Hi, we want our own above-knee artificial leg with a battery-powered, electronically controlled knee, right side first. Our clinics lend these legs out and keep them running, so every repair is on our bench and our bill. Think 150 a year. It's a premium product, but our technicians should be able to change worn parts with ordinary tools.

Wearers weigh up to 125 kg. They walk briskly, stumble, sit down, kneel, and want to rest on a slightly bent knee. The knee has to hold 100 N m against bending and bend at least 105 degrees. If the battery or electronics give up, nobody may fall, and they must be able to walk home. We need 30 hours on a charge from our 5 V chargers (5.5 x 2.1 mm plug). It's worn outdoors in rain, from -10 to 45 °C, and gets dropped from 750 mm. With liner and shoe it should stay under 5.5 kg, and the knee under 75 mm wide so trousers fit. The structure has to pass ISO 10328 for 125 kg.

The first wearer's knee centre is 510 mm above the floor, shoe size 27, but other heights will follow. Limbs end 125 mm or more above the knee centre, and we send a scan of each. Everything has to work with what the clinics stock: silicone liners with an M10 end thread, the four-hole face (M6 on a 36 mm square), standard pyramid connections, 30 mm tube and carbon feet. Our prosthetists need at least 6 degrees of alignment each way, above the knee and at the ankle.

The designer's answer:

**What the knee has to resist**

A wearer of 125 kg puts 1,230 N on the foot. With that force 150 mm ahead of the ankle, the shin sees 185 N m. The knee itself must hold 100 N m against bending, give way under control when the wearer sits, and swing almost freely a moment later.

The first choice is whether to drive the knee or only brake it. Giving 100 N m at 100 degrees/s takes 100 x 1.75 = 175 W. A phone-sized cell of 7.4 Wh would last two and a half minutes, and 30 hours are asked for. So the wearer moves the knee, and the battery only sets a resistance. A dry friction brake would do that, but its torque drifts with wear and wet. I take a hydraulic damper with a small servo on its valve.

**Placing the damper**

The knee is a single axis. The damper's upper pin sits 22 mm behind and 18 mm above it, and its lower pins 190 mm below. Bending then shortens the damper all the way to the 120 degree stop. Dead centre comes at 128 degrees, out of reach. The lever is 20.4 mm when straight, 28.4 mm at 45 degrees and 15.4 mm at 100 degrees. At 100 N m the force is therefore 3.5 to 6.5 kN up to 100 degrees. The stroke is 47 mm.

A 28 mm bore with 12 mm rods gives 503 mm² of piston, so those forces mean 7 to 13 MPa. A relief valve opens at 16 MPa, which caps the damper at 8.0 kN and the knee at about 228 N m, where the lever is 28.4 mm. With the load at mid-lug, the 8 mm upper pin then sees 4.0 kN x 9.9 mm / 50 mm³ = 790 MPa in bending. It must be hardened, and its fatigue is still to be worked out.

With a single rod, the oil volume would change with every step and need a large gas chamber. I run a rod out of both ends instead. Only heat, cold and loss then change the volume, and a small spring-loaded store inside the lower rod takes those up.

Bending drives the piston down, so the high pressure lies at the lower end. Barrel, lower end and pin yoke are one piece of 7075 there, hard anodised, and a screwed stainless nut backs the rod seal. The 3 mm barrel wall sees 16 x 14 / 3 = 75 MPa. The upper end sees only the lower pressure of straightening, so a circlip can hold its cap. Both U-cups go straight into open seats, so they aren't folded.

**The valve, and what happens without current**

A valve block beside the barrel has no room. The frame's window is 48 mm wide and the extension spring round the barrel takes 41. So the valve sits in the piston, and the servo in the rod eye turns it through the hollow rod.

The rotor uncovers its openings in a fixed sequence. At -18 degrees, bending is shut off. At 0, a 0.6 mm orifice is open for stance. At 9 degrees a second orifice joins it for sitting down, and at 27 degrees the ports open for swing. At 100 degrees/s and 45 degrees of bend, 25 cm³/s passes the stance orifice at 88 m/s. That costs about 7 MPa, or nearly 100 N m. The way for straightening never shuts.

The servo gives 0.14 N m at peak and 0.07 N m for long. A return spring preloaded to 0.025 N m turns the valve to stance from either side when current fails, and the dead servo resists with only 0.008 N m. So a flat cell leaves firm damping against bending and light damping against straightening. The coil spring round the barrel adds 1.5 N m of help when the knee is nearly straight.

**Frame, head and axle**

The frame is milled from 7075, 58 mm wide, with 11 mm cheeks at the axle, 5 mm walls below them and 7 mm round the lower pins. At 150 a year, milling from solid needs no tooling. The covers add 3.5 mm a side, which makes 65 mm.

The head, also milled 7075, is keyed to a 12 mm stainless axle. The axle turns in two PTFE-lined spherical plain bearings, each taking 4.0 kN of the damper's force at relief. They suit a joint that only swings, and they forgive a bending axle. The axle's bending stress beside the head is 4.0 kN x 5 mm / 164 mm³ = 122 MPa.

A polyurethane sleeve on a cross pin cushions both ends of travel, and steel collars beside it take over once it has given 1 mm. The solid top of the front panel bears on the cheeks when the wearer kneels.

**Between limb and knee**

The stack must stay short. Pyramid base 29.5 mm above the axis, receiver 30.5, lock 21 and socket floor with liner end 29.5 make 110.5 mm. To save height, four M6 screws clamp receiver, lock, socket and inner plate together.

Suction would hold the liner, but its seal depends on a limb that changes volume through the day. I use a notched pin in the liner's M10 thread and a sprung latch, freed by a button on the outer side. The socket is printed in PA12 from each scan. Straps press a tongue of its back wall onto the limb.

The two pyramids are hardened stainless steel, each held by an M10 screw with about 36 kN. If a pyramid's 14.1 mm neck took the full 228 N m alone, it would see 490 MPa, before the pull of the set screws. A 1.5 mm radius eases its root.

**Shin and foot**

A 30 x 2 mm tube of 7075 joins knee and ankle, and sawing it to length sets the wearer's height. At 185 N m it sees 160 MPa. Keel and heel blade, rated for 125 kg, are bought, and so is the foot's soft cover. A PETG shell printed in two halves closes round the tube with three screws.

**Electronics and leads**

Board and cell lie in a gasketed case at the front of the frame. A magnet on the axle and a Hall sensor give the knee angle, and strain gauges on the lower mount give the load. A thermistor on the damper warns at 70 °C and keeps the valve in stance from 85 °C.

No lead crosses to the socket or foot. The servo's lead moves most, so it is a high-flex one, clipped to the rod eye. The thermistor's lead only follows the cylinder's few degrees. Each lead from outside enters the case by a 7 mm hole, wide enough for its plug, that a slit bush then closes. The board's seven sockets all differ, so a technician can't swap two leads.

**Assembly and service**

The damper is built and filled on its own, then pinned to the head. Its lower rod dips through the frame's floor, and head and damper swing upright. Bearings, axle and trunnion pins follow, then sensors, lower mount, case and covers. Tube, foot and socket go on next, then the shell, and last the foot's cover and the shoe.

Covers, case, tube and foot come off with hexagon keys, and the lid over board and cell with a screwdriver. Each cover also has a snap peg, which is pinched free from inside the frame. One screw holds the angle sensor, which would have to be broken out of its bed if it were bonded. Thermistor and strain gauges are bonded in place. The damper comes out with the head, in the reverse of the order above, but refilling it needs a vacuum rig.

**Check against the brief**

- 100 N m: met by calculation up to 100 degrees, with 123 N m there. At 105 degrees only 104 are left, too close to the relief valve's setting to promise, so that end is to be tested. At the full 120 degrees it falls to 38, because the lever is short there. This stays open: the upper pin must move to lengthen the lever, unless the buyer needs less in deep bend.
- Bend of 105 degrees: met, 120.
- Brisk walking, stumbling and kneeling: not shown yet. From swing to stance the valve needs 27 / 330 = 0.08 s, and whether that catches a stumble has to be tried. Under a kneeling wearer the panel's two pads see 1,230 N / 390 mm² = 3 MPa, before any knock.
- Resting on a bent knee: met by calculation, to be measured. The ground rotor leaks a little. With 0.01 mm of play I estimate 0.3 degrees/s of sinking under 100 N m at 20 °C, which makes 18 degrees in a minute. Its play is therefore 0.005 mm: leakage goes with the cube of the gap, so 0.3 / 8 = 0.04 degrees/s remains, or about 2 degrees in a minute, and about twice that at 40 °C, where the oil is half as thick.
- Safe without power: to be tested. The spring sets the stance damping, which allows a stiff walk home, but its margin over seal friction in cold oil is unproven.
- 30 hours: 7.4 Wh / 0.2 W = 37 hours, to be measured, also in the cold and with an aged cell. The charging socket fits the 5 V plug.
- Under 5.5 kg: estimated at 4.3 kg. Heavier pieces could bring it to 4.8, so it is to be weighed.
- Knee under 75 mm: met, 65 over its covers. The shin shell, which starts about 60 mm below the axis, is about 110 mm wide. If the buyer's trousers don't fit over it, it must be narrowed.
- Limb end 125 mm above the knee: met, 110.5 mm needed.
- Alignment of 6 degrees: met, in both directions at once. In one direction alone it reaches 7.
- Stocked parts and other heights: met by the standard faces and the cut tube, down to a knee centre of about 430 mm. Below that the tube is too short for its clamps and the shell.
- Rain, -10 to 45 °C, the 750 mm drop and ISO 10328: to be tested. The pyramid necks are what I watch in fatigue: a sum with their notch and the set screws' pull must come before the test.
- Repair with ordinary tools: met for covers, board, cell, angle sensor, tube and foot. Missed for the knee's bearings, bushes and stop sleeve, which need a press, for the bonded thermistor and strain gauges and for the damper. The knee pyramid's screw is also reached only with the axle out. Bearings and pressed pins need a screw puller: how it grips each of them, and bears on frame and head, is still to be worked out. Bushes, thermistor and strain gauges come as spares, already fitted to a filled damper and a lower mount.
- Cost: not costed.

**Still to be done**

The model that follows doesn't have the screw puller. Release waits for it, for the fatigue sums of upper pin and pyramid necks, and for every test above.

1. Measure the sinking at 20 and 40 °C, and the valve's return without current at -10 °C.
2. Ask the buyer whether one vacuum rig may refill the dampers of all clinics.
3. Ask the buyer whether the knee must hold 100 N m beyond 100 degrees.

design.py (build123d, millimetres) builds the pieces and their assembly, and ends with product, the parts list, where each made piece names the folder of its shop programs. Part 1 of 4:

FILE: design.py
"""Above-knee prosthesis, right side, with a processor-controlled hydraulic knee.

x points to the sound leg (medial), y backward, z up. Knee pieces are built round the knee axis.
"""

import functools
import math
from bisect import bisect
from itertools import accumulate

from build123d import *


# ---- Skeleton
KNEE_Z = 510
SOCKET_Z = 591
FLEXION = 120
ALIGNMENT = 7
TOE_OUT = 5
SHELL_TURN = 10
EYE = (22, 18)  # y, z of the damper's upper pin
TRUNNION = (4, -190)  # y, z of its lower pins
DAMPER_LENGTH = math.dist(EYE, TRUNNION)
DAMPER_LEAN = math.degrees(math.atan2(EYE[0] - TRUNNION[0], EYE[1] - TRUNNION[1]))
STROKE = 47.5

# ---- Standard faces and threads
FOUR_HOLE = 36  # prosthetic four-hole face, M6 on a 36 mm square
FOUR_HOLES = [(i * FOUR_HOLE / 2, j * FOUR_HOLE / 2) for i in (1, -1) for j in (1, -1)]
TUBE_D, TUBE_WALL = 30, 2  # prosthetic pylon tube, 30 mm
TUBE_SEAT = TUBE_D + 0.06
PITCH = {2: 0.4, 3: 0.5, 4: 0.7, 5: 0.8, 6: 1.0, 8: 1.25, 10: 1.5}
CLEAR = {2: 2.4, 3: 3.4, 4: 4.5, 5: 5.5, 6: 6.6, 8: 9.0, 10: 11.0}
SINK = {3: 6.72, 5: 11.2, 6: 13.44}  # heads of ISO 10642
FINE = 1.0
PRESS = 0.02  # how much smaller a bore is than its bearing or dowel
SLIP = 0.03  # play of a bonded or clamped plug
EDGE, LEAD_IN = 0.5, 0.3

# ---- Socket, liner and straps; z from the socket's base
SOCKET_WALL = 4
SOCKET_FLOOR = 6
SOCKET_CONE = [(63, 27), (85.5, 145)]
SOCKET_BASE, SOCKET_ROUND = [(60.5, 0), (63.2, 27)], 140  # it is round up to this height
# Every 30 degrees from the front toward the sound leg: inside radius, height of the brim, and its flare, which is widest at the ischial seat
SOCKET_BRIM = [(90, 268, 7), (88.5, 256, 8), (85, 247, 8), (83.5, 244, 8), (85.5, 246, 16), (90.5, 250, 24), (93, 256, 18), (91, 272, 9), (86, 286, 6), (83.5, 290, 5), (85.5, 287, 5), (89, 278, 6)]
# The rolled brim, from the inside over to the outside: share of the flare, further out, depth under the brim
BRIM_ROLL = [(0, 0, 34), (0.08, 0, 20), (0.3, 0, 9), (0.6, 0.5, 2.8), (1, 2.5, 0), (1, 6, 1.8), (1, 6.5, 6), (0.65, 5.5, 11), (0.25, 4.5, 21), (0, SOCKET_WALL, 34)]
SOCKET_BOWL = [(35, 15), (43, 19.5), (51, 25.5), (57.5, 34), (62.2, 45)]
TONGUE_W, TONGUE_ENDS, TONGUE_CORNER, TONGUE_NECK, TONGUE_SLIT = 64, (42, 135), 15, 22, 3
BOWL_Z = SOCKET_BOWL[0][1]
PLATE_D, PLATE_T, PLATE_BORE, PLATE_FUNNEL = 64, 8, 13, 18
LINER_WALL, LINER_CAP = 3, 14.5
LINER_BOWL = [(25, BOWL_Z + LINER_CAP), (38, 31.5), (49, 37), (57.5, 47)]
STRAP_W, STRAP_T = 25, 2
STRAPS = {"lower": (36, 0), "middle": (63, 0), "upper": (103, 7)}  # lower edge, slant
LOOP_ANGLE, TAIL_ANGLE, TAIL_T, TAIL_CORNER, STITCHES = -42, 110, 1.2, 7, (16, 30)  # the seams across the tail, in degrees from the loop
RIVET_D, RIVET_SUNK = 4, 2
STRAP_SLOT = 14  # the middle strap slides on its lateral rivet as it is cinched
RIVETS = {"lower": [(135, 48)], "middle": [(80, 80), (-62, 80)], "upper": [(135, 122)]}  # angle from the front, z

# ---- Pin lock; z from its top face
LOCK_H, LOCK_R, LOBE_R, LOBE_BLEND = 21, 23, 8, 3.3
CLAMP_PLATE_H, CLAMP_RELIEF_H, CLAMP_RELIEF_R, CLAMP_GAP = 11, 5, 22, 0.3
CLAMP_HEEL_R = 30  # outside this radius each lobe stands on the lock body
PIN_D, PIN_NECK, PIN_BORE, PIN_FUNNEL, PIN_THREAD = 7.5, 5.4, 8, 11, 10  # M10 liner thread
NOTCH_PITCH, NOTCHES, NOTCH_FLOOR, RAMP, PIN_TIP, PIN_STUD = 3, 5, 0.5, 25, 3, 11.5  # five clicks over the last 12 mm
PIN_COLLAR_D, PIN_COLLAR_H, PIN_FLATS = 12, 3, 10
LATCH_Z, LATCH_BORE, LATCH_TRAVEL = -10.5, 12, 1.4
LATCH_D = LATCH_BORE - 0.15
LATCH_ENDS, LATCH_FLOOR = (-15, 10), 20
BLADE_T, BLADE_ENDS, BLADE_HOLE, BLADE_HOLE_X = 2, (-13, 5.5), 8.4, -LATCH_TRAVEL
BLADE_LAND, BLADE_FUNNEL = 0.4, 60
KEY_D, KEY_X, KEY_PLAY = 3, -9, 0.2
STEM_D, STEM_END, STEM_THREAD, BUTTON_THREAD = 6, -33, 7, 8.2
GUIDE_D, GUIDE_THREAD, GUIDE_SEAT, GUIDE_END = 16, 14, -21.5, -37.5
GUIDE_SPOTFACE, GUIDE_DEPTH = 17, 8
BUTTON_D, BUTTON_END = 11.5, -45.5

# ---- Modular pyramid and its receivers; z from the pyramid's base
PYRAMID_Z = 29.5
DOME_R, DOME_CENTRE, DOME_D, DOME_TOP = 24, -10.8, 42, 10.5
PYRAMID_TOP, PYRAMID_W, PYRAMID_D, FLANK = 20, 18, 22, 14  # prosthetic pyramid for M8 set screws
ROOT_R = 1.5  # between the flanks and the dome, where each step bends the neck
SPIGOT_D, SPIGOT_H = 16, 6.5
DOWEL_D, DOWEL_Y, DOWEL_DEPTH = 4, -13, 4
PYRAMID_SCREW = (10, 16)  # class 12.9 at 65 N m, for 36 kN; locked at the works
PYRAMID_WEB, SCREW_ROOM = 6, 16.5  # metal under the spigot, and the bore for the screw's head
SEAT_RELIEF_D, SEAT_RELIEF, SEAT_RELIEF_CORNER = 32, 0.3, 4.5  # the base bears only near its rim, where the preload best keeps it from rocking
SET_SCREW_Z, SET_SCREW_L, ANKLE_SCREW_L = 16, 14, 16  # long enough to keep 5 and 7 mm of thread at full tilt
SEAT_R, RECEIVER_R, RECEIVER_CONE, RECEIVER_FLAT = 17.2, 20, 15, 17.9
FLANGE_R, FLANGE_T = 21, 4
RECEIVER_TOP = SOCKET_Z - LOCK_H - KNEE_Z - PYRAMID_Z
CAVITY_W, CAVITY_CORNER = 26, 6

# ---- Frame; corners are y, z, radius
FRAME_W, CHEEK_GAP, WINDOW_W, FOOT_WINDOW_W = 58, 36, 48, 44
CHEEK_Z, WINDOW_STEP, FLOOR_Z, FRAME_END, WINDOW_R = -16, -156, -206, -216, 6.5
CHEEK_RELIEF = (44, 20.5, -7)  # width, y and top of the room for the pyramid's base at full flexion
FRAME_SIDE = [(-35, 27, 23), (-37.5, -35, 400), (-27.8, FRAME_END, 2), (25, FRAME_END, 2), (20.5, -90, 300), (26, -48, 100), (22, 27, 22)]
FRAME_SLOTS = [(-2, -95, 20, 36), (-2, -134, 20, 32), (2, -167, 20, 16)]  # y, z, depth, height
BEARING, BEARING_OUTER_W, BEARING_BALL = (12, 22, 10), 7, 18
BEARING_LIP, RECESS_D = 19, 32
STOP = (-27, -8)
STOP_PIN_D, STOP_PIN_L, BUMPER_D, CRADLE = 8, 55, 14, 1  # the bumper is of 95 Shore A
STOP_COLLAR = (12, STOP_PIN_D + 0.1, 5)  # takes over when the bumper has given 1 mm, at 2 degrees
PILOT_D, PILOT_H = 28, 2
SENSOR, SENSOR_Z, SENSOR_BOSS, SENSOR_BED = (9, 3.2), (-19.5, -27), (6.8, 1.7), (9.2, 3.3)
SENSOR_SCREW_Z, SENSOR_SINK = -20, 2.1  # at the window's rounded corner, where the wall is thicker; the head lies sunk in the sensor
JACK, JACK_THREAD = (-12, -46), 8
PLUG_HOLE, LEAD_D, SERVO_LEAD_D, LEAD_PAIR = 7, 1.2, 1.8, 2.2  # every lead's plug passes such a hole, and a slit bush then closes it
LEAD_PLACES = [(LEAD_PAIR / 2, 0), (-LEAD_PAIR / 2, 0), (0, 2)]  # in a bush for two or three leads
LEAD_HOLE, LEAD_NOTCH = (-7, -21.5), 4  # x, y of the gauges' leads
PANEL_SCREWS = [(-29, -33), (-21, -190)]
COVER_SCREWS = [(-26, -90), (-24.5, -172)]
COVER_PEG, PEG_D, PEG_BARB, PEG_SLIT = (-12, -30), 5, 0.4, 2.2

# ---- Head
HEAD_W, HEAD_FRONT, HEAD_TOE, HUB_R, LUG_R = 35, -26, -31, 14, 9.5
FORK_W, FORK_FLOOR, FORK_STEP, FORK_CORNER = 16.4, 9.5, (12.3, 15), 4.5  # y and z of the step that thickens the wall of the pyramid's pilot
EYE_PIN_D = 8
AXLE_HEAD_D, AXLE_HEAD_T, AXLE_CAP_T, AXLE_CAP_PILOT = 16, 2.5, 2.8, 1
AXLE_SCREW_X, AXLE_SCREW_ANGLE, AXLE_FLAT, AXLE_FLAT_L = 12, 45, 5.2, 6
MAGNET = (28, 2.5)

# ---- Covers
COVER_T, COVER_EDGE, COVER_RECESS = 3.5, 2.4, 1.7
COVER_SIDE = [(-35.5, 25.5, 22), (-38, -35, 400), (-30, -184, 5), (-18.5, -184, 5), (-15, -66, 90), (4, -34, 70), (25, -18, 21), (23.5, 25.5, 22)]
PANEL_W, PANEL_CROWN, PANEL_WALL = 52, 7.5, 2.5
PANEL_BACK = [(-204, 28.7), (-130, 32.7), (-60, 36.5), (-35, 37.4), (-10, 36.8), (5, 36.2), (16, 33.4), (28, 28)]  # z, distance ahead of the axis
PANEL_ARCH, PANEL_ARCH_R = (16, 29), 36  # z of its corners and of the point above its crest
DIMPLE_Z, DIMPLE_RINGS, DIMPLE_BALL, DIMPLE_DEPTH = -6, [(0, 1, 0), (9.6, 4, 45), (19, 8, 0)], 3.6, 0.6  # radius, count, first angle
PANEL_SOLID, PANEL_PADS = -22, (18.5, 25, -14, 17)  # solid above this z; x and z of the pads that bear on the cheeks in kneeling
INSERT_L = 5

# ---- Case, board and cell
CASE_W, CASE_ENDS, CASE_BACK, CASE_WALL, CASE_FLOOR, CASE_CORNER = 43.6, (-176.5, -39), -18.5, 2.5, 1.6, 4
CASE_SCREWS = [(-15.5, -72), (-15.5, -160)]  # y, z
CASE_L, CASE_MIDDLE = CASE_ENDS[1] - CASE_ENDS[0], sum(CASE_ENDS) / 2
LID_Y, LID_LEAN, LID_T, LID_FIELD, LID_SCREWS = -33.7, 3, 1.6, (30, 1.4), (63.5, -6.5, -63.5)  # the screws from its middle
GASKET_T, GASKET_GAP = 2, 1.3
VENT, VENT_D, MEMBRANE = (11, 16.5), 4, (8, 0.3)  # over the beeper: lets sound and air through, but no water
POST_D, POST_PILOT, POST_DEPTH = 5, 1.7, 5.4
SERVO_ENTRY, SENSOR_ENTRY, GAUGE_ENTRY = (14.5, -45.5), (-8, -45.5), (-13.5, -24)  # x, z in the back; x, y in the bottom
BOARD_W, BOARD_L, BOARD_T, BOARD_Y, BOARD_Z = 37, 62, 1.6, -23.5, -80
BOARD_HOLES = [(i * 15, j * 27.5) for i in (1, -1) for j in (1, -1)]
# x, y on the board, pins, JST series. No two sockets are alike, so each lead fits only its own
SOCKETS = {"servo": (14.8, 19, 4, "SH"), "charge": (-14.8, 20, 2, "SH"), "angle": (-14.8, 12.5, 3, "SUR"), "heat": (-14.8, -0.6, 2, "SUR"),
           "load": (-7.4, -27.3, 5, "SH"), "cell": (0.6, -27.3, 3, "SH"), "vibrator": (7.9, -27.3, 2, "ACH")}
SOCKET_H, ACH_L = {"SH": 4.3, "SUR": 3.9, "ACH": 0.8}, 4.3  # the height at which the leads leave; those of the flat ACH plug leave along the board
CELL, CELL_X, CELL_Z = (34, 10, 50), 2, -142.2
VIBRATOR, VIBRATOR_X, VIBRATOR_Z = (10, 3), 6, -100

# ---- Damper; the cylinder's z is from its trunnion, the piston's from its seal, the rod eye's from its pin
BORE, ROD_BORE = 28, 12
ROD_D = ROD_BORE - 0.06
SEAL_RISE, SEAL_LEAD, CUP_LEAD = 0.55, 2, 1.5  # lead-ins of 15 and 20 degrees, which start clear of the free seal
CYLINDER_D, CYLINDER_FLOOR, CYLINDER_FOOT, CYLINDER_BOSS, COLLAR_ROOM = 34, 8, -13.5, 25, (16, 2.5)
YOKE_D, YOKE_W, YOKE_H, YOKE_EDGE = 46, FOOT_WINDOW_W - 0.6, 16, 2
THERMISTOR, THERMISTOR_Z = (1.4, 5, 16), -3  # thickness, height, degrees of the yoke's rim
CAP_Z, CAP_SEAT, CAP_SPIGOT, CAP_L, CAP_SEAL_Z = 89, 30, 6.5, 8.5, 2.5
CLIP_GROOVE, CLIP_W, CLIP_LAND = 31.4, 1.3, 2  # DIN 472, 30 x 1.2
SEAL_CORD, SEAL_DEPTH, SEAL_W = 2, 1.7, 2.6
GLAND_D, GLAND_BORE, GLAND_MOUTH, GLAND_ROOT, CUP_L, WIPER_GROOVE, WIPER_L = 18, 12.2, 16.6, 0.5, 4.5, 3.8, 4.8  # for a U-cup and a wiper 12 x 18
NUT_THREAD, NUT_LAND, NUT_SLOTS, RING_LAND, RING_BOSS = 22, 3.2, (3, 1.5), 2.5, 20.5  # the lands back the U-cups
ROD_BUSH, BUSH_STOP = (12, 14, 6), 1.5
PISTON_Z, PISTON_ENDS, PISTON_D, PISTON_LAND, PISTON_FLATS = 75.5, (-18.5, 11), 26, 2.6, (24, 3)
PISTON_CLOCK = 15  # how far its x is turned from straight back, so that a key passes the centring pin to the tang's screw
VALVE_BORE, VALVE_ROOM, PLUG_THREAD, PLUG_PILOT, PLUG_BORE = 10, 16.6, 12, 2, 7
PLUG_COLLAR, PLUG_COLLAR_H, PLUG_FLATS = 15, 3, 13
# Oil that bends the knee comes into the valve from under the seal, oil that straightens it from above; both leave it by the check valves.
# One edge of each land of the rotor uncovers the stance orifice, the yield orifice and the ports in turn, so the way for flexion only grows with the angle.
PORT_D, PORT_ROWS, FLEXION_PORTS, EXTENSION_PORTS = 1.8, (3.6, 6.2), -17, -26  # an opposed pair in each row, at each angle
ORIFICE_Z, ORIFICE_MOUTH = sum(PORT_ROWS) / 2, (1.3, 6)
ORIFICES = {"stance": (0.6, -ORIFICE_Z, -43), "yield": (0.55, -ORIFICE_Z, 148)}  # d, z, angle
END_OF_SWING = (1.3, ORIFICE_Z, -55)  # never shut: the knee can always straighten
LOCKED, STANCE, YIELD, SWING, VALVE_ENDS = -18, 0, 9, 27, (-20, 30)  # angles of the valve
CHECK, CHECK_SEAT, CHECK_WAY, CHECK_Z = (5, 6.5, 3), 6, 3.5, 5.5  # d, length and bore; radius of its step
RELIEF, RELIEF_R, RELIEF_ANGLE, CARTRIDGE_SEAT = (5, 12, 3), 9.5, 215, 4.94  # the locking lands of both kinds bite into this seat
ROTOR_L, ROTOR_W, ROTOR_PLAY = VALVE_ROOM - 0.2, 6, 0.005  # each rotor is ground to its honed bore
SHAFT_D, SHAFT_BORE, SHAFT_GUIDE, SHAFT_ROOM, SHAFT_FLAT, SHAFT_SEAL = 3, 3.1, 15, 5.6, 0.7, (4.6, 1.3)
BALANCE_ROD_END, STORE_BORE, STORE_TOP = -120, 9, -22  # the oil store in the balance rod
STORE_FILL, STORE_GROWTH = 18, 33  # the travel of its piston from 20 C: for cold and loss, and for heat up to 110 C
STORE_CLIP_GROOVE, STORE_CLIP_W, STORE_CLIP_LAND = 9.4, 0.9, 2.6  # DIN 472, 9 x 0.8
STORE_MOUTH, STORE_LEAD = 9.8, 1.1
FLOAT_L, FLOAT_SEAL, FLOAT_GROOVE = 7, (6, 1.5), (6.5, 2)
FLOAT_SKIRT, FLOAT_SLOT = (6, 2), 2  # bore and height of the skirt, and its slot for a tubular two-peg key
STORE_SPRING = (8.4, 0.9, 98, 28)  # outside, wire, free length, active coils
ROD_SPIGOT, ROD_KEY_D, ROD_KEY_Y, ROD_KEY_Z = 9, 3, 5, -48
EYE_W, EYE_R, EYE_BACK, EYE_L, EYE_SHOULDER = 16, 8.5, 12, 52, (-5.8, -8.3)
EYE_BUSH = (8, 10, 12)
SERVO, SERVO_TOP, SERVO_FRONT = (8, 23.5, 17), -14, -5.5
SERVO_SCREWS = [(8, -18), (1, -23)]
OUTPUT_D, OUTPUT_L, OUTPUT_FLAT = 3.9, 3.2, 1.4
POCKET_ENDS, POCKET_R, POCKET_PLAY, COUPLING_ROOM = (-10.5, -44), 3.2, 0.2, (12, 16.5)
HOOD_WALL, HOOD_RIM, HOOD_SCREWS, HOOD_HOLE, HOOD_THREAD = 1.5, 2, [(6.1, -26), (-6.1, -26)], 2.2, 5.3  # x, z of the screws
HOOD_EXIT, HOOD_EXIT_D = (16.2, -36.5), 3.5  # y, z of the servo's lead
COUPLING_D, COUPLING_FOOT, COUPLING_L, COUPLING_SLOT, COUPLING_SCREW_Z = 7.4, 9.6, 12, 3.7, 10.4
ARM_R, ARM_Z, ARM_T = 8.1, 3.7, 2
CENTRING_D, DRIVE_PIN, CENTRING_PIN = 2, (6.2, 8), (9.3, 20)  # radius and length of the pin in the arm, and of that in the rod eye
PIN_RIDGE = 0.04  # of these grooved pins, as driven in
ARM_HOME = -PISTON_CLOCK - sum(VALVE_ENDS) / 2
ARM_W = 2 * ARM_R * math.sin(math.asin(COUPLING_ROOM[0] / 2 / ARM_R) - math.radians(VALVE_ENDS[1] - VALVE_ENDS[0]) / 2)  # its corners meet the pocket's walls at the valve's ends
RETURN_R, RETURN_WIRE, RETURN_PITCH, RETURN_COILS, RETURN_REACH, RETURN_WOUND = 4.3, 0.7, 0.75, 4, 10.3, 70  # degrees of preload, for 25 N mm
CLIP_SCREW_Z, LEAD_CLIP = -48, (4.5, 1.6, 1.2)  # the lead's distance from the screw and from the wall; thickness
SEAT_D, SEAT_T, SEAT_LIP = 43.4, 2.5, 3
SPRING_D, SPRING_WIRE, SPRING_FREE, SPRING_COILS = 41, 3, 204, 10
BUSH = (10, 12, 8)
TRUNNION_THREAD, TRUNNION_HEAD, TRUNNION_HEAD_T, TRUNNION_FLATS = 12, 17, 3, 15
EYE_Z = DAMPER_LENGTH - PISTON_Z
ROD_SHOULDER, ROD_TOP = EYE_Z - EYE_L - SEAT_T, EYE_Z + POCKET_ENDS[1] - 0.2
SERVO_FACE = EYE_Z + SERVO_TOP - SERVO[2]
COUPLING_Z = SERVO_FACE - 0.2 - COUPLING_L
SHAFT_ENDS = (-ROTOR_L / 2 + 0.2, COUPLING_Z + COUPLING_SLOT - 0.4)
SPRING_FITTED = PISTON_Z + ROD_SHOULDER - YOKE_H / 2
FLOAT_Z, STORE_CLIP_Z = STORE_TOP - STORE_FILL - FLOAT_L, BALANCE_ROD_END + STORE_CLIP_LAND
STORE_SPRING_Z = STORE_CLIP_Z + STORE_CLIP_W - 0.1
STORE_FITTED = FLOAT_Z - FLOAT_SKIRT[1] - STORE_SPRING_Z
LATCH_SPRING = (9, 0.8, 16, 4)  # outside, wire, free length, active coils

# ---- Lower mount, pylon and ankle
MOUNT_W, MOUNT_T, MOUNT_D, MOUNT_BORE, MOUNT_STOP, MOUNT_L = 50, 7, 36, 24, -16, 46
LUG_W, LUG_X, LUG_TOP, MOUNT_SCREW = 18, 29, -30, (24, -38)
SLIT_W, MOUNT_SLIT_END = 3.2, -21
GAUGE_Z = -12
BLOCK, BLOCK_Z, KEEL_BOLT_Y = (44, 62, 23), 72, 22
ANKLE_Z = BLOCK_Z + BLOCK[2]
ADAPTER_CAVITY, ADAPTER_STOP, ADAPTER_TOP, SLEEVE_R = 23.5, 27, 58, 17
ADAPTER_LUG, ADAPTER_LUG_Z, ADAPTER_SCREW, ADAPTER_SLIT_END = (16, 26), 46, (21.5, 52), 33
PYLON_L = KNEE_Z + FRAME_END + MOUNT_STOP - ANKLE_Z - ADAPTER_STOP

# ---- Shin shell; rows are z from its floor, half width, front, back, fullness
SHELL_Z, SHELL_WALL, SHELL_FLOOR, SEAM = 239, 3.5, 3, 0.8
SHELL_ROWS = [(0, 43, -43, 43, 2), (25, 45, -45.5, 45, 2), (90, 48.5, -53, 49, 2.1), (154, 52.5, -57, 53, 2.15), (214, 54.8, -58, 54, 2.15)]
SHELL_RIM = [(-70, 205.5, 0), (17, 209, 2), (22, 145, 34), (70, 132, 0)]  # y, z, radius
SHELL_COLLAR, SHELL_BAR, SHELL_GRIP = (38, 12), 9, 8.5
SHELL_SCREWS = [(-24, 7.5), (24, 7.5), (42, 118)]
SHELL_RIB = (14, 3, 112, 150)  # y, thickness, lowest and highest z

# ---- Foot, sock and shoe; rows are distance ahead of the ankle, lateral, medial, bottom, top, fullness, widest line
KEEL_T, HEEL_T, KEEL_W, HEEL_W, HEEL_BOLTS, WASHER_T = 7, 6, 50, 44, [(12, -110), (-12, -110)], 1.6
KEEL_LINE = [(31, 68.5, 0), (-38, 68.5, 25), (-86, 35, 25), (-132, 35, 40), (-156, 31, 30), (-174, 33.5, 0)]  # y, z, radius
HEEL_LINE = [(46, 38, 0), (0, 38, 100), (-45, 35.3, 100), (-92, 28.5, 30), (-124, 28.5, 0)]
FOOT_ROWS = [(-58, -37, 37, 31, 98, (3, 4), 52), (-10, -38, 37, 31, 101, (3, 4), 52), (35, -39, 37, 29, 102, (3, 4), 50), (70, -42, 38, 25, 88, (2.6, 4), 47),
             (100, -44, 43, 22, 72, (2.5, 4), 43), (135, -47, 47, 21, 60, (2.5, 4), 40), (210, -43, 41, 26, 55, (2.5, 4), 43)]
FOOT_WALL, FOOT_MOUTH = 3, (29, 38)
SHOE_ROWS = [(-62, -41, 41, 28, 110, (4, 4), 52), (-10, -42, 41, 28, 114, (4, 4), 52), (35, -43, 41, 26, 130, (3.4, 4), 50), (70, -46, 42, 22, 116, (3, 4), 47),
             (100, -48, 47, 19, 90, (2.7, 4), 43), (135, -51, 51, 18, 71, (2.5, 4), 40), (217, -47, 45, 23, 62, (2.6, 4), 43)]
SHOE_WALL = 3
SOLE_PLAN = [(-1, -229), (30, -217), (51, -184), (58, -145), (53, -105), (46, -62), (50, -20), (54, 18), (43, 54), (4, 72), (-33, 57), (-46, 20), (-47, -30), (-51, -90), (-57, -135), (-54, -180), (-35, -216)]
SOLE_FLARE = [(-2, 0.97), (14, 1), (30, 0.99), (46, 0.975), (62, 0.94)]  # z, size
SOLE_BOTTOM = [(85, 18, 0), (42, 0, 60), (-135, 0, 160), (-195, 17, 120), (-240, 42, 0)]
SOLE_TOP = [(-240, 51), (-212, 44), (-174, 36), (-135, 32), (-100, 32), (-62, 38), (-15, 46), (40, 52), (85, 57)]
OUTSOLE_T, TOE_CAP = 3, [(-26, 22, 0), (-13, 54, 4), (11, 54, 4), (28, 22, 0)]
SOLE_CREASE, CREASE_DEPTH = [(60, 46, 0), (10, 35, 120), (-70, 17, 150), (-150, 19, 120), (-208, 34, 0), (-150, 24, 120), (-70, 23, 150), (10, 42, 120)], 1.2
THROAT = (-1, 23, -130)  # middle, half width, front end
EYESTAY_W, EYESTAY_T, EYESTAY_BACK = 12, 1, -52
TONGUE_ROWS = [(40, -27, 24, 112, 152, 2.4, 130), (58, -32, 29, 98, 136, 2.4, 113), (78, -31, 29, 86, 108, 2.6, 94), (102, -30, 28, 74, 88, 2.8, 79), (134, -28, 26, 62, 70, 3, 65)]
LACE_D, LACE_HALF, EYELETS = 3.5, 29, [-124, -111, -99, -88, -77, -66]  # y of each pair
SOCK_T, SOCK_ANKLE = 2, 36.5
SOCK_LINE = [(SOCK_ANKLE, 90), (SOCK_ANKLE, 118), (37, 136), (40.5, 150), (38.5, 162), (39.5, 180), (42, 191), (41, 202), (42.5, 231)]
CUFF_R, CUFF = 50.5, (231, 264)


# ---- Sketch and hole helpers
ON = (Align.CENTER, Align.CENTER, Align.MIN)
X, Y, Z = Vector(1, 0, 0), Vector(0, 1, 0), Vector(0, 0, 1)


def outline(corners):
    """A face through corners (u, v) or (u, v, radius)."""
    face = Face(Wire.make_polygon([c[:2] for c in corners]))
    for u, v, radius in (c for c in corners if len(c) > 2 and c[2]):
        face = face.fillet_2d(radius, [face.vertices().sort_by_distance((u, v, 0))[0]])
    return face


def lathed(corners):
    """The half section (radius, z) of a round piece."""
    return Plane.XZ * outline(corners)


def side(corners, x=0):
    """An outline (y, z) as seen from the side."""
    return Plane.YZ.offset(x) * outline(corners)


def hole(at, along, d, depth):
    with Locations(Plane(at, z_dir=along)):
        Cylinder(d / 2, depth, align=ON, mode=Mode.SUBTRACT)


def tapped(at, along, size, depth, pitch=None):
    """A blind thread with the rest of its core hole."""
    pitch = pitch or PITCH[size]
    hole(at, along, size, depth)
    hole(at, along, core(size, pitch), depth + 1.6 * pitch)


def core(size, pitch):
    return round(size - pitch + 0.01, 1)


def countersink(at, along, d):
    with Locations(Plane(at, z_dir=along)):
        Cone(d / 2, 0, d / 2, align=ON, mode=Mode.SUBTRACT)


def seat(at, along, d, depth):
    """A bore with a lead-in."""
    hole(at, along, d, depth)
    countersink(at, along, d + 2 * LEAD_IN)


def stand(at, along, x_dir=None):
    """The place of a piece whose own z points along."""
    return Plane(at, x_dir=x_dir, z_dir=along).location


# ---- Lofted bodies
def section(x, y0, y1, z0, z1, n, mid, half_only):
    """The outline across X: y0 to y1 wide at height mid, z0 to z1 high; n is 2 for an ellipse, more for a fuller shape."""
    y, half, edges = (y0 + y1) / 2, (y1 - y0) / 2, []
    for high, power in zip((z1 - mid, z0 - mid), n):
        turns = [k * math.pi / 400 for k in range(401)]
        rise = [abs(math.sin(t)) ** (2 / power) if 0 < k < 400 else 0 for k, t in enumerate(turns)]
        fine = [Vector(x, y + half * math.copysign(abs(math.cos(t)) ** (2 / power), math.cos(t)), mid + high * r) for t, r in zip(turns, rise)]
        run = [0, *accumulate((b - a).length for a, b in zip(fine, fine[1:]))]
        spots = [(bisect(run, s := run[-1] * k / 12) - 1, s) for k in range(1, 12)]
        points = [fine[0], *(fine[i] + (fine[i + 1] - fine[i]) * ((s - run[i]) / (run[i + 1] - run[i])) for i, s in spots), fine[-1]]
        ways = [Vector(0, 0, way * high).normalized() * (run[-1] / 12) for way in (1, -1)]
        edges.append(Edge.make_spline(points, ways, parameters=list(range(13)), scale=False))
    return Wire([edges[0], Edge.make_line((x, y0, mid), (x, y1, mid))] if half_only else edges)


def rounded(row, depth, how):
    """Rows that close an end over depth, as a "dome" or as a barrel about "z"."""
    x, y0, y1, z0, z1, n, mid = row
    y, out = (y0 + y1) / 2, []
    for f in (0.12, 0.2, 0.3, 0.4, 0.5, 0.6, 0.7, 0.8, 0.87, 0.93, 0.97, 0.99, 1):
        fz = f if how == "dome" else 1 - (1 - f) ** 4 * 1.3
        out.append((x + depth * (1 - math.sqrt(1 - f * f)), y + (y0 - y) * f, y + (y1 - y) * f, mid + (z0 - mid) * fz, mid + (z1 - mid) * fz, n, mid))
    return out


def even(rows, count):
    """Rows at even steps, on curves that pass through the given ones and never overshoot them."""
    flat = [(*r[:5], *(r[5] if isinstance(r[5], tuple) else (r[5], r[5])), r[6]) for r in rows]
    steps = [math.hypot(b[0] - a[0], max(abs(v - u) for u, v in zip(a[1:5], b[1:5]))) for a, b in zip(flat, flat[1:])]
    rates = [[(v - u) / h for u, v in zip(a, b)] for a, b, h in zip(flat, flat[1:], steps)]
    slopes = [rates[0], *([2 * p * q / (p + q) if p * q > 0 else 0 for p, q in zip(a, b)] for a, b in zip(rates, rates[1:])), rates[-1]]
    out = []
    for i in range(count):
        s, k = i * sum(steps) / (count - 1), 0
        while k < len(steps) - 1 and s > steps[k]:
            s, k = s - steps[k], k + 1
        t, h = s / steps[k], steps[k]
        r = [(1 + 2 * t) * (1 - t) ** 2 * a + t * (1 - t) ** 2 * h * p + t * t * (3 - 2 * t) * b + t * t * (t - 1) * h * q for a, b, p, q in zip(flat[k], flat[k + 1], slopes[k], slopes[k + 1])]
        out.append((*r[:5], (r[5], r[6]), r[7]))
    return out


def body(rows, at, wall=0.0, start=None, end=None, half_only=False, count=24):
    """A smooth solid along X of the plane at, through rows (x, y0, y1, z0, z1, n, mid). With wall: the room inside, which runs past an open end."""
    if wall:
        near = [(rows[max(k - 1, 0)], rows[min(k + 1, len(rows) - 1)]) for k in range(len(rows))]
        rows = [(r[0], *(r[i] + wall * math.hypot(1, (b[i] - a[i]) / (b[0] - a[0])) * (1 if i % 2 else -1) for i in range(1, 5)), r[5], r[6] - half_only) for r, (a, b) in zip(rows, near)]
    for way, how in ((1, start), (-1, end)):
        first, rest = (rows[0], rows[1:]) if way > 0 else (rows[-1], rows[-2::-1])
        first = (first[0] + way * (wall if how else -bool(wall)), *first[1:])
        rows = ((rounded(first, way * (how[0] - wall), how[1]) if how else [first]) + rest)[::way]
    return Solid.make_loft([at * section(*r, half_only) for r in even(rows, count)])


UPWARD = Plane((0, 0, 0), x_dir=Z, z_dir=-Y)
FORWARD = Plane((0, 0, 0), x_dir=-Y, z_dir=Z)


# ---- Socket
def socket_r(z):
    (r0, z0), (r1, z1) = SOCKET_CONE
    return r0 + (r1 - r0) * (z - z0) / (z1 - z0)


def on_socket(angle, z, lift=0):
    """A plane on the socket's cone, z outward, angle from the front toward the sound leg."""
    out = Vector(math.sin(math.radians(angle)), -math.cos(math.radians(angle)), 0)
    return Plane(out * socket_r(z) + Z * z, x_dir=Z.cross(out), z_dir=out - Z * (socket_r(1) - socket_r(0))).offset(lift)


def girth(points):
    """A closed curve round the limb, through one (radius, z) for each station of the brim."""
    spots = [(-Y * p.X).rotate(Axis.Z, 360 * k / len(points)) + Z * p.Y for k, p in enumerate(points)]
    return Wire([Edge.make_spline(spots, periodic=True, parameters=list(range(len(spots) + 1)))])


def cone_profiles(foot, out):
    """The round part, from its foot up the cone; out: how far it lies outside the socket's inner face."""
    cone = [(socket_r(z) - SOCKET_WALL + out, z) for z in range(SOCKET_ROUND, 55, -20)][::-1]
    return [Edge.make_spline([Vector(*p) for p in (*foot, *cone)])] * len(SOCKET_BRIM)


def thigh_profiles(out):
    """The cone runs out into the oval of the thigh."""
    start, slope = socket_r(SOCKET_ROUND) - SOCKET_WALL, socket_r(1) - socket_r(0)
    return [Edge.make_bezier((start + out, SOCKET_ROUND), (r + out, SOCKET_ROUND + (r - start) / slope), (r + out, z - BRIM_ROLL[0][2])) for r, z, _ in SOCKET_BRIM]


def brim_profiles(roll, inset=0):
    return [Edge.make_spline([Vector(r + share * flare + out - inset, z - under) for share, out, under in roll]) for r, z, flare in SOCKET_BRIM]


def cup(outside, edge, inside):
    """A solid whose skin is lofted through girths at even steps along runs of profiles: up the outside and the inside, and across the edge."""
    runs = [[girth([profile @ (k / count) for profile in profiles]) for k in range(count + 1)] for profiles, count in (*outside, edge, *inside)]
    ends = [Face(runs[k][0]) for k in (0, len(outside) + 1)]
    return Solid(Shell([*ends, *(face for run in runs for face in Shell.make_loft(run, ruled=len(run) == 2).faces())])).fix()


def make_socket():
    """Its wall is a closed ring above and below the tongue."""
    (low, high), half = TONGUE_ENDS, TONGUE_W / 2
    with BuildPart() as socket:
        add(cup([(cone_profiles(SOCKET_BASE, SOCKET_WALL), 16), (thigh_profiles(SOCKET_WALL), 12)], (brim_profiles(BRIM_ROLL), 40), [(cone_profiles(SOCKET_BOWL, 0), 24), (thigh_profiles(0), 12)]))
        hole((0, 0, SOCKET_FLOOR), Z, PLATE_D + 0.6, BOWL_Z)
        # The straps press this tongue of the back wall onto the limb
        with BuildSketch(Plane.XZ):
            with BuildLine():
                FilletPolyline((TONGUE_NECK / 2, high), (half, high), (half, low), (-half, low), (-half, high), (-TONGUE_NECK / 2, high), radius=TONGUE_CORNER)
                offset(amount=TONGUE_SLIT / 2)
            make_face()
        extrude(amount=100, dir=Y, mode=Mode.SUBTRACT)
        hole((0, 0, 0), Z, PLATE_BORE - 2, SOCKET_FLOOR)
        for x, y in FOUR_HOLES:
            hole((x, y, 0), Z, CLEAR[6], SOCKET_FLOOR)
        for place in (on_socket(*spot, 1) for spots in RIVETS.values() for spot in spots):
            hole(place.origin, -place.z_dir, RIVET_D + 0.1, SOCKET_WALL + 3)
            hole(place.offset(RIVET_SUNK - SOCKET_WALL - 1).origin, -place.z_dir, 2 * RIVET_D, RIVET_SUNK + 1)
    return socket.part


def make_socket_plate():
    with BuildPart() as plate:
        Cylinder(PLATE_D / 2, PLATE_T, align=ON)
        hole((0, 0, 0), Z, PLATE_BORE, PLATE_T)
        countersink((0, 0, PLATE_T), -Z, PLATE_FUNNEL)
        for x, y in FOUR_HOLES:
            hole((x, y, 0), Z, 6, PLATE_T)
    return plate.part


def make_strap(which):
    low, slant = STRAPS[which]
    z0, z1 = low - 14, low + STRAP_W + 14
    band = lambda thick: lathed([(socket_r(z0), z0), (socket_r(z0) + thick, z0), (socket_r(z1) + thick, z1), (socket_r(z1), z1)])
    middle = lambda angle: low + STRAP_W / 2 + socket_r(low) * math.sin(math.radians(angle)) * math.tan(math.radians(slant))
    # The tail, folded back through the loop onto its hooks
    with BuildPart() as tail:
        revolve(band(STRAP_T + TAIL_T).rotate(Axis.Z, LOOP_ANGLE - 90), Axis.Z, TAIL_ANGLE)
        with BuildSketch(on_socket(LOOP_ANGLE + TAIL_ANGLE, middle(LOOP_ANGLE + TAIL_ANGLE), -3)):
            with Locations(*[(0, way * STRAP_W / 2) for way in (1, -1)]):
                RegularPolygon(TAIL_CORNER, 4)
        extrude(amount=8, mode=Mode.SUBTRACT)
        for angle in (LOOP_ANGLE + turn for turn in STITCHES):
            with Locations(on_socket(angle, middle(angle), STRAP_T + TAIL_T / 2)):
                Box(0.8, STRAP_W - 4, TAIL_T, align=ON, mode=Mode.SUBTRACT)
    with BuildPart() as strap:
        revolve(band(STRAP_T), Axis.Z)
        add(tail.part)
        with Locations(Location((0, 0, low), (0, -slant, 0))):
            Box(200, 200, STRAP_W, align=ON, mode=Mode.INTERSECT)
        with BuildSketch(on_socket(LOOP_ANGLE, middle(LOOP_ANGLE), 1)):
            RectangleRounded(15, STRAP_W + 1, 3)
            RectangleRounded(8, STRAP_W - 5, 1, mode=Mode.SUBTRACT)
        extrude(amount=4)
        for place in (on_socket(*spot, -1) for spot in RIVETS[which]):
            hole(place.origin, place.z_dir, RIVET_D, 6)
        for spot in RIVETS[which][1:]:
            with BuildSketch(on_socket(*spot, -2)):
                SlotCenterPoint(((RIVET_D - STRAP_SLOT) / 2, 0), (0, 0), RIVET_D + 0.2)
            extrude(amount=6, mode=Mode.SUBTRACT)
    return strap.part


def make_liner():
    """It lines the socket up into the flare of the brim."""
    outside, inside = ([(cone_profiles(foot, -inset), 24), (thigh_profiles(-inset), 12), (brim_profiles(BRIM_ROLL[:3], inset), 12)] for foot, inset in ((SOCKET_BOWL, 0), (LINER_BOWL, LINER_WALL)))
    hem = [Edge.make_line(a @ 1, b @ 1) for a, b in zip(outside[-1][0], inside[-1][0])]
    with BuildPart() as liner:
        add(cup(outside, (hem, 1), inside))
        hole((0, 0, BOWL_Z), Z, PIN_THREAD, LINER_CAP - 2)
    return liner.part


# ---- Pin lock
def lobed(core_r):
    with BuildSketch() as shape:
        Circle(core_r)
        with Locations(*FOUR_HOLES):
            Circle(LOBE_R)
        fillet([v for v in shape.vertices() if abs(math.hypot(v.X, v.Y) - core_r) < 0.01 and abs(v.X * v.Y) > 1], LOBE_BLEND)
    return shape.sketch


def make_lock_body():
    with BuildPart() as lock:
        extrude(lobed(LOCK_R), LOCK_H, dir=-Z)
        for x, y in FOUR_HOLES:
            hole((x, y, 0), -Z, CLEAR[6], LOCK_H)
        hole((0, 0, 0), -Z, PIN_BORE, LOCK_H)
        countersink((0, 0, 0), -Z, PIN_FUNNEL)
        seat((KEY_X, 0, 0), -Z, KEY_D - PRESS, LOCK_H)
        hole((GUIDE_SEAT, 0, LATCH_Z), -X, GUIDE_SPOTFACE, 6)
        hole((GUIDE_SEAT, 0, LATCH_Z), X, LATCH_BORE, LATCH_FLOOR - GUIDE_SEAT)
        tapped((GUIDE_SEAT, 0, LATCH_Z), X, GUIDE_THREAD, GUIDE_DEPTH, FINE)
    return lock.part


FLANGE_SEAT = 2 * FLANGE_R + 0.2


def make_clamp_plate():
    """Holds the receiver by its flange, and keys it by its four flats. Each lobe is a strap clamp: its screw pulls between the flange and its heel, so the ring isn't bent."""
    with BuildPart() as plate:
        extrude(Pos(0, 0, CLAMP_GAP) * lobed(LOCK_R + 2), CLAMP_GAP + CLAMP_PLATE_H - CLAMP_RELIEF_H, dir=-Z)
        hole((0, 0, 0), Z, 2 * CLAMP_HEEL_R, CLAMP_GAP)
        extrude(lobed(CLAMP_RELIEF_R), CLAMP_PLATE_H, dir=-Z)
        with BuildSketch():
            Circle(RECEIVER_R + 0.1)
            Rectangle(2 * RECEIVER_FLAT + 0.2, 2 * RECEIVER_FLAT + 0.2, rotation=45, mode=Mode.INTERSECT)
        extrude(amount=-CLAMP_PLATE_H, mode=Mode.SUBTRACT)
        seat((0, 0, 0), -Z, FLANGE_SEAT, FLANGE_T - CLAMP_GAP)
        for x, y in FOUR_HOLES:
            hole((x, y, 0), -Z, CLEAR[6], CLAMP_PLATE_H)
            countersink((x, y, -CLAMP_PLATE_H), Z, SINK[6])
    return plate.part


def stud(size, shoulder, end, pitch):
    """The line of a threaded end, from its shoulder through the relief to its tip."""
    way, root = math.copysign(1, end - shoulder), size / 2 - 0.7 * pitch
    relief = shoulder + way * 1.5 * pitch
    return [(root, shoulder), (root, relief), (size / 2, relief), (size / 2, end - way * 0.7 * pitch), (root, end)]


def liner_pin_line():
    """With the liner home, the latch lies in the highest notch."""
    r, neck, caught, slope = PIN_D / 2, PIN_NECK / 2, LATCH_Z - BLADE_T / 2 - 0.1, math.tan(math.radians(RAMP))
    shoulders, crest = [caught - k * NOTCH_PITCH for k in range(NOTCHES)][::-1], NOTCH_FLOOR + (r - neck) / slope
    barbs = [p for z in shoulders for p in ((r, z), (neck, z), (neck, z + NOTCH_FLOOR), (r, z + crest))]
    nose = shoulders[0] - NOTCH_PITCH + crest
    collar = [(r, BOWL_Z - PIN_COLLAR_H - 1), (r + 1, BOWL_Z - PIN_COLLAR_H), (PIN_COLLAR_D / 2, BOWL_Z - PIN_COLLAR_H), (PIN_COLLAR_D / 2, BOWL_Z)]
    return [(PIN_TIP / 2, nose - (r - PIN_TIP / 2) / slope), (r, nose), *barbs, *collar, *stud(PIN_THREAD, BOWL_Z, BOWL_Z + PIN_STUD, PITCH[10])]


def solid_round(line):
    return lathed([(0, line[0][1]), *line, (0, line[-1][1])])


def make_liner_pin():
    with BuildPart() as pin:
        revolve(solid_round(liner_pin_line()), Axis.Z)
        with Locations(*[(way * (PIN_FLATS / 2 + 1), 0, BOWL_Z - PIN_COLLAR_H) for way in (1, -1)]):
            Box(2, PIN_COLLAR_D, PIN_COLLAR_H, align=ON, mode=Mode.SUBTRACT)
    return pin.part


def latch_line():
    (back, front), r = LATCH_ENDS, LATCH_D / 2
    return [*stud(4, STEM_END, STEM_END - STEM_THREAD, PITCH[4])[::-1], (STEM_D / 2, STEM_END), (STEM_D / 2, back), (r - 0.3, back), (r, back + 0.3), (r, front - EDGE), (r - EDGE, front)]


BLADE_MOUTH = BLADE_HOLE + 2 * (BLADE_T - BLADE_LAND) * math.tan(math.radians(BLADE_FUNNEL / 2))


def make_latch():
    """Its own z is the way that it slides; the liner's pin passes along its x."""
    with BuildPart() as latch:
        revolve(solid_round(latch_line()), Axis.Z)
        with Locations(*[(way * (BLADE_T + LATCH_D) / 2, 0, BLADE_ENDS[0]) for way in (1, -1)]):
            Box(LATCH_D, LATCH_D + 1, BLADE_ENDS[1] - BLADE_ENDS[0], align=ON, mode=Mode.SUBTRACT)
        hole((BLADE_T, 0, BLADE_HOLE_X), -X, BLADE_HOLE, 2 * BLADE_T)
        with Locations(stand((BLADE_T / 2, 0, BLADE_HOLE_X), -X)):
            Cone(BLADE_MOUTH / 2, BLADE_HOLE / 2, BLADE_T - BLADE_LAND, align=ON, mode=Mode.SUBTRACT)
        with BuildSketch(Plane.YZ):
            with Locations((0, KEY_X - LATCH_TRAVEL / 2)):
                SlotCenterToCenter(LATCH_TRAVEL + KEY_PLAY, KEY_D + KEY_PLAY, rotation=90)
        extrude(amount=BLADE_T, both=True, mode=Mode.SUBTRACT)
    return latch.part


GUIDE_OUTSIDE = [(GUIDE_D / 2 - 1.2, GUIDE_END), (GUIDE_D / 2, GUIDE_END + 1.2), (GUIDE_D / 2, GUIDE_SEAT), *stud(GUIDE_THREAD, GUIDE_SEAT, LATCH_ENDS[0], FINE)]
GUIDE_BORES = (STEM_D + 0.2, BUTTON_D + 0.5)


def make_button_guide():
    with BuildPart() as guide:
        revolve(solid_round(GUIDE_OUTSIDE), Axis.Z)
        hole((0, 0, GUIDE_END), Z, GUIDE_BORES[0], LATCH_ENDS[0] - GUIDE_END)
        hole((0, 0, GUIDE_END), Z, GUIDE_BORES[1], STEM_END + LATCH_TRAVEL - GUIDE_END)
    return guide.part


BUTTON_LINE = [(BUTTON_D / 2 - 1.5, BUTTON_END), (BUTTON_D / 2, BUTTON_END + 1.5), (BUTTON_D / 2, STEM_END - 0.3), (BUTTON_D / 2 - 0.3, STEM_END)]


def make_button():
    with BuildPart() as button:
        revolve(solid_round(BUTTON_LINE), Axis.Z)
        tapped((0, 0, STEM_END), -Z, 4, BUTTON_THREAD)
    return button.part


# ---- Pyramid joints
def dome_z(r):
    return DOME_CENTRE + math.sqrt(DOME_R**2 - r**2)


def set_screw_places():
    """Where each set screw's tip meets a flank of the pyramid, z outward."""
    flank = PYRAMID_W / 2 - (PYRAMID_TOP - SET_SCREW_Z) * math.tan(math.radians(FLANK))
    return [Plane(out * flank + Z * SET_SCREW_Z, x_dir=Z.cross(out), z_dir=out - Z * math.tan(math.radians(FLANK))) for out in (-Y, Y, -X, X)]


DOME_TOP_R = math.sqrt(DOME_R**2 - (DOME_TOP - DOME_CENTRE) ** 2)
PYRAMID_THREAD, SPIGOT_R = 12.4, SPIGOT_D / 2 - 0.02
PYRAMID_ROOT = PYRAMID_W / 2 - (PYRAMID_TOP - DOME_TOP) * math.tan(math.radians(FLANK))


def make_pyramid():
    r, spigot = DOME_D / 2, SPIGOT_R
    half = [(r, 0), (r, DOME_TOP), (PYRAMID_ROOT, DOME_TOP, ROOT_R), (PYRAMID_W / 2, PYRAMID_TOP)]
    with BuildPart() as pyramid:
        with BuildSketch(Plane.XZ):
            with BuildLine():
                Polyline((DOME_TOP_R, DOME_TOP), (0, DOME_TOP), (0, -SPIGOT_H), (spigot - EDGE, -SPIGOT_H), (spigot, EDGE - SPIGOT_H), (spigot, 0), (r, 0), (r, dome_z(r)))
                ThreePointArc((r, dome_z(r)), (SEAT_R, dome_z(SEAT_R)), (DOME_TOP_R, DOME_TOP))
            make_face()
        revolve(axis=Axis.Z)
        with BuildPart():
            Cylinder(PYRAMID_D / 2, PYRAMID_TOP, align=ON)
            for plane in (Plane.XZ, Plane.YZ):
                extrude(plane * outline([*half, *((-c[0], *c[1:]) for c in half[::-1])]), r, both=True, mode=Mode.INTERSECT)
        tapped((0, 0, -SPIGOT_H), Z, PYRAMID_SCREW[0], PYRAMID_THREAD)
        seat((0, DOWEL_Y, 0), Z, DOWEL_D + 0.1, DOWEL_DEPTH + 0.5)
    return pyramid.part


RECEIVER_NOSE = [(SEAT_R + 0.5, dome_z(SEAT_R)), (RECEIVER_R, RECEIVER_CONE)]
RECEIVER_LINE = [*RECEIVER_NOSE, (RECEIVER_R, RECEIVER_TOP - FLANGE_T), (FLANGE_R, RECEIVER_TOP - FLANGE_T), (FLANGE_R, RECEIVER_TOP - 0.3), (FLANGE_R - 0.3, RECEIVER_TOP)]
ADAPTER_LINE = [*RECEIVER_NOSE, (RECEIVER_R, ADAPTER_STOP - 1), (SLEEVE_R, ADAPTER_STOP + 4), (SLEEVE_R, ADAPTER_TOP)]


def receive_pyramid(depth):
    """The seat on the dome, the room for the pyramid's tilt and the four threads."""
    with Locations((0, 0, DOME_CENTRE)):
        Sphere(DOME_R, mode=Mode.SUBTRACT)
    half = CAVITY_W / 2
    extrude(outline([(half, half, CAVITY_CORNER), (-half, half, CAVITY_CORNER), (-half, -half, CAVITY_CORNER), (half, -half, CAVITY_CORNER)]), depth, dir=Z, mode=Mode.SUBTRACT)
    for place in set_screw_places():
        hole(place.origin, place.z_dir, 8, SET_SCREW_L + 2)


def make_receiver():
    with BuildPart() as receiver:
        revolve(solid_round(RECEIVER_LINE), Axis.Z)
        with PolarLocations(RECEIVER_FLAT + 5, 4, 45):
            Box(10, RECEIVER_R + 2, RECEIVER_TOP - FLANGE_T, align=ON, mode=Mode.SUBTRACT)
        receive_pyramid(RECEIVER_TOP)
    return receiver.part


ADAPTER_WEB_BORE = 22

def make_ankle_adapter():
    (y, z), (lug_w, lug_y) = ADAPTER_SCREW, ADAPTER_LUG
    with BuildPart() as adapter:
        revolve(solid_round(ADAPTER_LINE), Axis.Z)
        with BuildSketch(Plane.XY.offset(ADAPTER_LUG_Z)) as clamp:
            Circle(SLEEVE_R)
            RectangleRounded(lug_w, lug_y, 3, align=(Align.CENTER, Align.MIN))
            fillet([v for v in clamp.vertices() if abs(math.hypot(v.X, v.Y) - SLEEVE_R) < 0.01 and abs(v.Y) > 1], 3.2)
        extrude(amount=ADAPTER_TOP - ADAPTER_LUG_Z)
        receive_pyramid(ADAPTER_CAVITY)
        hole((0, 0, 0), Z, ADAPTER_WEB_BORE, ADAPTER_TOP)
        hole((0, 0, ADAPTER_STOP), Z, TUBE_SEAT, ADAPTER_TOP)
        countersink((0, 0, ADAPTER_TOP), -Z, TUBE_SEAT + 2 * EDGE)
        with BuildSketch(Plane.XZ):
            with Locations((0, ADAPTER_SLIT_END + 20)):
                SlotOverall(40, SLIT_W, rotation=90)
        extrude(amount=-lug_y, mode=Mode.SUBTRACT)
        hole((0, y, z), -X, 5, lug_w)
        hole((0, y, z), X, CLEAR[5], lug_w)
    return adapter.part


# ---- Knee
def frame_window():
    """The room between the frame's walls, as seen from the front."""
    half = [(CHEEK_GAP / 2, 40), (CHEEK_GAP / 2, CHEEK_Z), (WINDOW_W / 2, CHEEK_Z - 1, WINDOW_R), (WINDOW_W / 2, WINDOW_STEP + 4, WINDOW_R), (FOOT_WINDOW_W / 2, WINDOW_STEP), (FOOT_WINDOW_W / 2, FLOOR_Z, WINDOW_R)]
    return Plane.XZ * outline([*half, *((-c[0], *c[1:]) for c in half[::-1])])


BEARING_X = (HEAD_W + BEARING[2]) / 2
RECESS_DEPTH = FRAME_W / 2 - BEARING_X - BEARING_OUTER_W / 2


def make_frame():
    w = FRAME_W / 2
    with BuildPart() as frame:
        extrude(side(FRAME_SIDE), w, both=True)
        extrude(frame_window(), 50, both=True, mode=Mode.SUBTRACT)
        with BuildSketch(Plane.XZ.offset(-CHEEK_RELIEF[1])):
            with Locations((0, CHEEK_RELIEF[2])):
                RectangleRounded(CHEEK_RELIEF[0], 30, WINDOW_R, align=(Align.CENTER, Align.MAX))
        extrude(amount=-10, mode=Mode.SUBTRACT)
        with BuildSketch(Plane.YZ):
            for y, z, depth, height in FRAME_SLOTS:
                with Locations((y, z)):
                    RectangleRounded(depth, height, 5.5)
        extrude(amount=w, both=True, mode=Mode.SUBTRACT)
        for (y, z), d in [((0, 0), BEARING_LIP), (TRUNNION, TRUNNION_THREAD), (COVER_PEG, PEG_D), *((at, 3) for at in COVER_SCREWS), *((at, CLEAR[3]) for at in PANEL_SCREWS + CASE_SCREWS)]:
            hole((-w, y, z), X, d, FRAME_W)
        seat((w, *STOP), -X, STOP_PIN_D - PRESS, FRAME_W)
        for way in (1, -1):
            hole((way * w, 0, 0), -way * X, RECESS_D, RECESS_DEPTH)
            seat((way * (w - RECESS_DEPTH), 0, 0), -way * X, BEARING[1] - PRESS, BEARING_OUTER_W)
            for y, z in PANEL_SCREWS + CASE_SCREWS:
                countersink((way * w, y, z), -way * X, SINK[3])
        # Lateral wall: bed and lead hole of the angle sensor, and the charging socket
        with BuildSketch(Plane.YZ.offset(-w)):
            SlotCenterPoint((0, sum(SENSOR_Z) / 2), (0, SENSOR_Z[1]), SENSOR_BED[0])
        extrude(amount=SENSOR_BED[1], mode=Mode.SUBTRACT)
        hole((-w, 0, SENSOR_Z[1]), X, PLUG_HOLE, w)
        hole((-w, 0, SENSOR_SCREW_Z), X, 2, w)
        hole((-w, *JACK), X, JACK_THREAD, w)
        # Floor: pilot and four-hole face for the lower mount
        seat((0, 0, FRAME_END), Z, PILOT_D, 20)
        hole((*LEAD_HOLE, FRAME_END), Z, PLUG_HOLE, 20)
        for x, y in FOUR_HOLES:
            hole((x, y, FRAME_END), Z, 6, 20)
    return frame.part


BENT_STOP = Vector(*STOP).rotate(Axis.Z, FLEXION)


def head_side():
    """The head's outline: the toe meets the bumper when the knee is straight, the heel of the lugs at full flexion."""
    outward = BENT_STOP.normalized()
    touch = BENT_STOP + Z.cross(outward) * (BUMPER_D / 2 - CRADLE)
    toe, back = STOP[1] + BUMPER_D / 2 - CRADLE, EYE[0] + LUG_R
    heel = [(*tuple(touch + outward * reach)[:2], radius) for reach, radius in ((-9, 4.5), (5, 1))]
    return [(back, PYRAMID_Z, 10), (HEAD_FRONT, PYRAMID_Z, 2), (HEAD_TOE, toe), (-HUB_R - 1, toe, 4.5), (1 - HUB_R, -HUB_R, 8), (HUB_R - 5, -HUB_R, 10), *heel, (back, -15, 5)]


def axle_screw_place():
    """Where the set screw meets the axle's flat, z outward."""
    out = (-Z).rotate(Axis.X, -AXLE_SCREW_ANGLE)
    return Plane(X * AXLE_SCREW_X + out * AXLE_FLAT, x_dir=X, z_dir=out)


def seat_pyramid(top):
    """Relief, pilot, dowel and screw under a pyramid whose base lies at top."""
    hole((0, 0, top), -Z, SEAT_RELIEF_D, SEAT_RELIEF)
    seat((0, 0, top - SEAT_RELIEF), -Z, SPIGOT_D, SPIGOT_H)
    seat((0, DOWEL_Y, top - SEAT_RELIEF), -Z, DOWEL_D - PRESS, DOWEL_DEPTH + 0.5)
    hole((0, 0, top), -Z, CLEAR[PYRAMID_SCREW[0]], 50)
    hole((0, 0, top - SPIGOT_H - PYRAMID_WEB), -Z, SCREW_ROOM, 50)


def make_knee_head():
    with BuildPart() as head:
        extrude(side(head_side()), HEAD_W / 2, both=True)
        for y, z in (STOP, tuple(BENT_STOP)[:2]):
            hole((-HEAD_W / 2, y, z), X, BUMPER_D, HEAD_W)
        with Locations((0, FORK_STEP[0], 0)):
            Box(FORK_W, 30, 70, align=(Align.CENTER, Align.MIN, Align.CENTER), mode=Mode.SUBTRACT)
        with BuildSketch(Plane.XZ.offset(-FORK_FLOOR)):
            with Locations((0, FORK_STEP[1])):
                RectangleRounded(FORK_W, 50, FORK_CORNER, align=(Align.CENTER, Align.MAX))
        extrude(amount=FORK_FLOOR - FORK_STEP[0], mode=Mode.SUBTRACT)
        hole(axle_screw_place().origin, axle_screw_place().z_dir, 4, HUB_R)
        seat_pyramid(PYRAMID_Z)
        # The front is relieved as widely as the fork cuts the back away: the base stands on two pads, one on each side of its screw
        with BuildSketch(Plane.XY.offset(PYRAMID_Z)):
            RectangleRounded(FORK_W, DOME_D + 2, SEAT_RELIEF_CORNER)
        extrude(amount=-SEAT_RELIEF, mode=Mode.SUBTRACT)
        for (y, z), d in (((0, 0), BEARING[0]), (EYE, EYE_PIN_D)):
            seat((HEAD_W / 2, y, z), -X, d, HEAD_W)
            countersink((-HEAD_W / 2, y, z), X, d + 2 * LEAD_IN)
    return head.part


AXLE_R, AXLE_END, AXLE_THREAD = BEARING[0] / 2 - 0.01, HEAD_W / 2 + BEARING[2], 10
AXLE_TIP = AXLE_END - AXLE_CAP_PILOT - 0.5
AXLE_LINE = [(AXLE_HEAD_D / 2 - EDGE, -AXLE_END - AXLE_HEAD_T), (AXLE_HEAD_D / 2, EDGE - AXLE_END - AXLE_HEAD_T), (AXLE_HEAD_D / 2, -AXLE_END), (AXLE_R, -AXLE_END), (AXLE_R, AXLE_TIP - 1), (AXLE_R - EDGE, AXLE_TIP)]
AXLE_CAP_LINE = [(AXLE_R - 0.05, -AXLE_CAP_PILOT), (AXLE_R - 0.05, 0), (AXLE_HEAD_D / 2, 0), (AXLE_HEAD_D / 2, AXLE_CAP_T - EDGE), (AXLE_HEAD_D / 2 - EDGE, AXLE_CAP_T)]
# The damper's pin slides through one lug and the bush, and is pressed into the other lug
EYE_PIN_RUNS, EYE_PIN_GRIPS, EYE_PIN_STEP = EYE_PIN_D - 0.02, EYE_PIN_D + 0.03, FORK_W / 2 + 1
DAMPER_PIN_LINE = [(EYE_PIN_RUNS / 2 - EDGE, -HEAD_W / 2), (EYE_PIN_RUNS / 2, EDGE - HEAD_W / 2), (EYE_PIN_RUNS / 2, EYE_PIN_STEP - EDGE), (EYE_PIN_GRIPS / 2, EYE_PIN_STEP),
                   (EYE_PIN_GRIPS / 2, HEAD_W / 2 - EDGE), (EYE_PIN_GRIPS / 2 - EDGE, HEAD_W / 2)]


def make_damper_pin():
    with BuildPart() as pin:
        revolve(solid_round(DAMPER_PIN_LINE), Axis.Z)
    return pin.part


def make_axle():
    with BuildPart() as axle:
        revolve(solid_round(AXLE_LINE), Axis.Z)
        tapped((0, 0, AXLE_TIP), -Z, 5, AXLE_THREAD)
        with Locations((AXLE_FLAT + 1, 0, AXLE_SCREW_X)):
            Box(2, BEARING[0], AXLE_FLAT_L, mode=Mode.SUBTRACT)
    return axle.part


def make_axle_cap():
    with BuildPart() as cap:
        revolve(solid_round(AXLE_CAP_LINE), Axis.Z)
        hole((0, 0, AXLE_CAP_T), -Z, CLEAR[5], AXLE_CAP_T + AXLE_CAP_PILOT)
        countersink((0, 0, AXLE_CAP_T), -Z, SINK[5])
    return cap.part
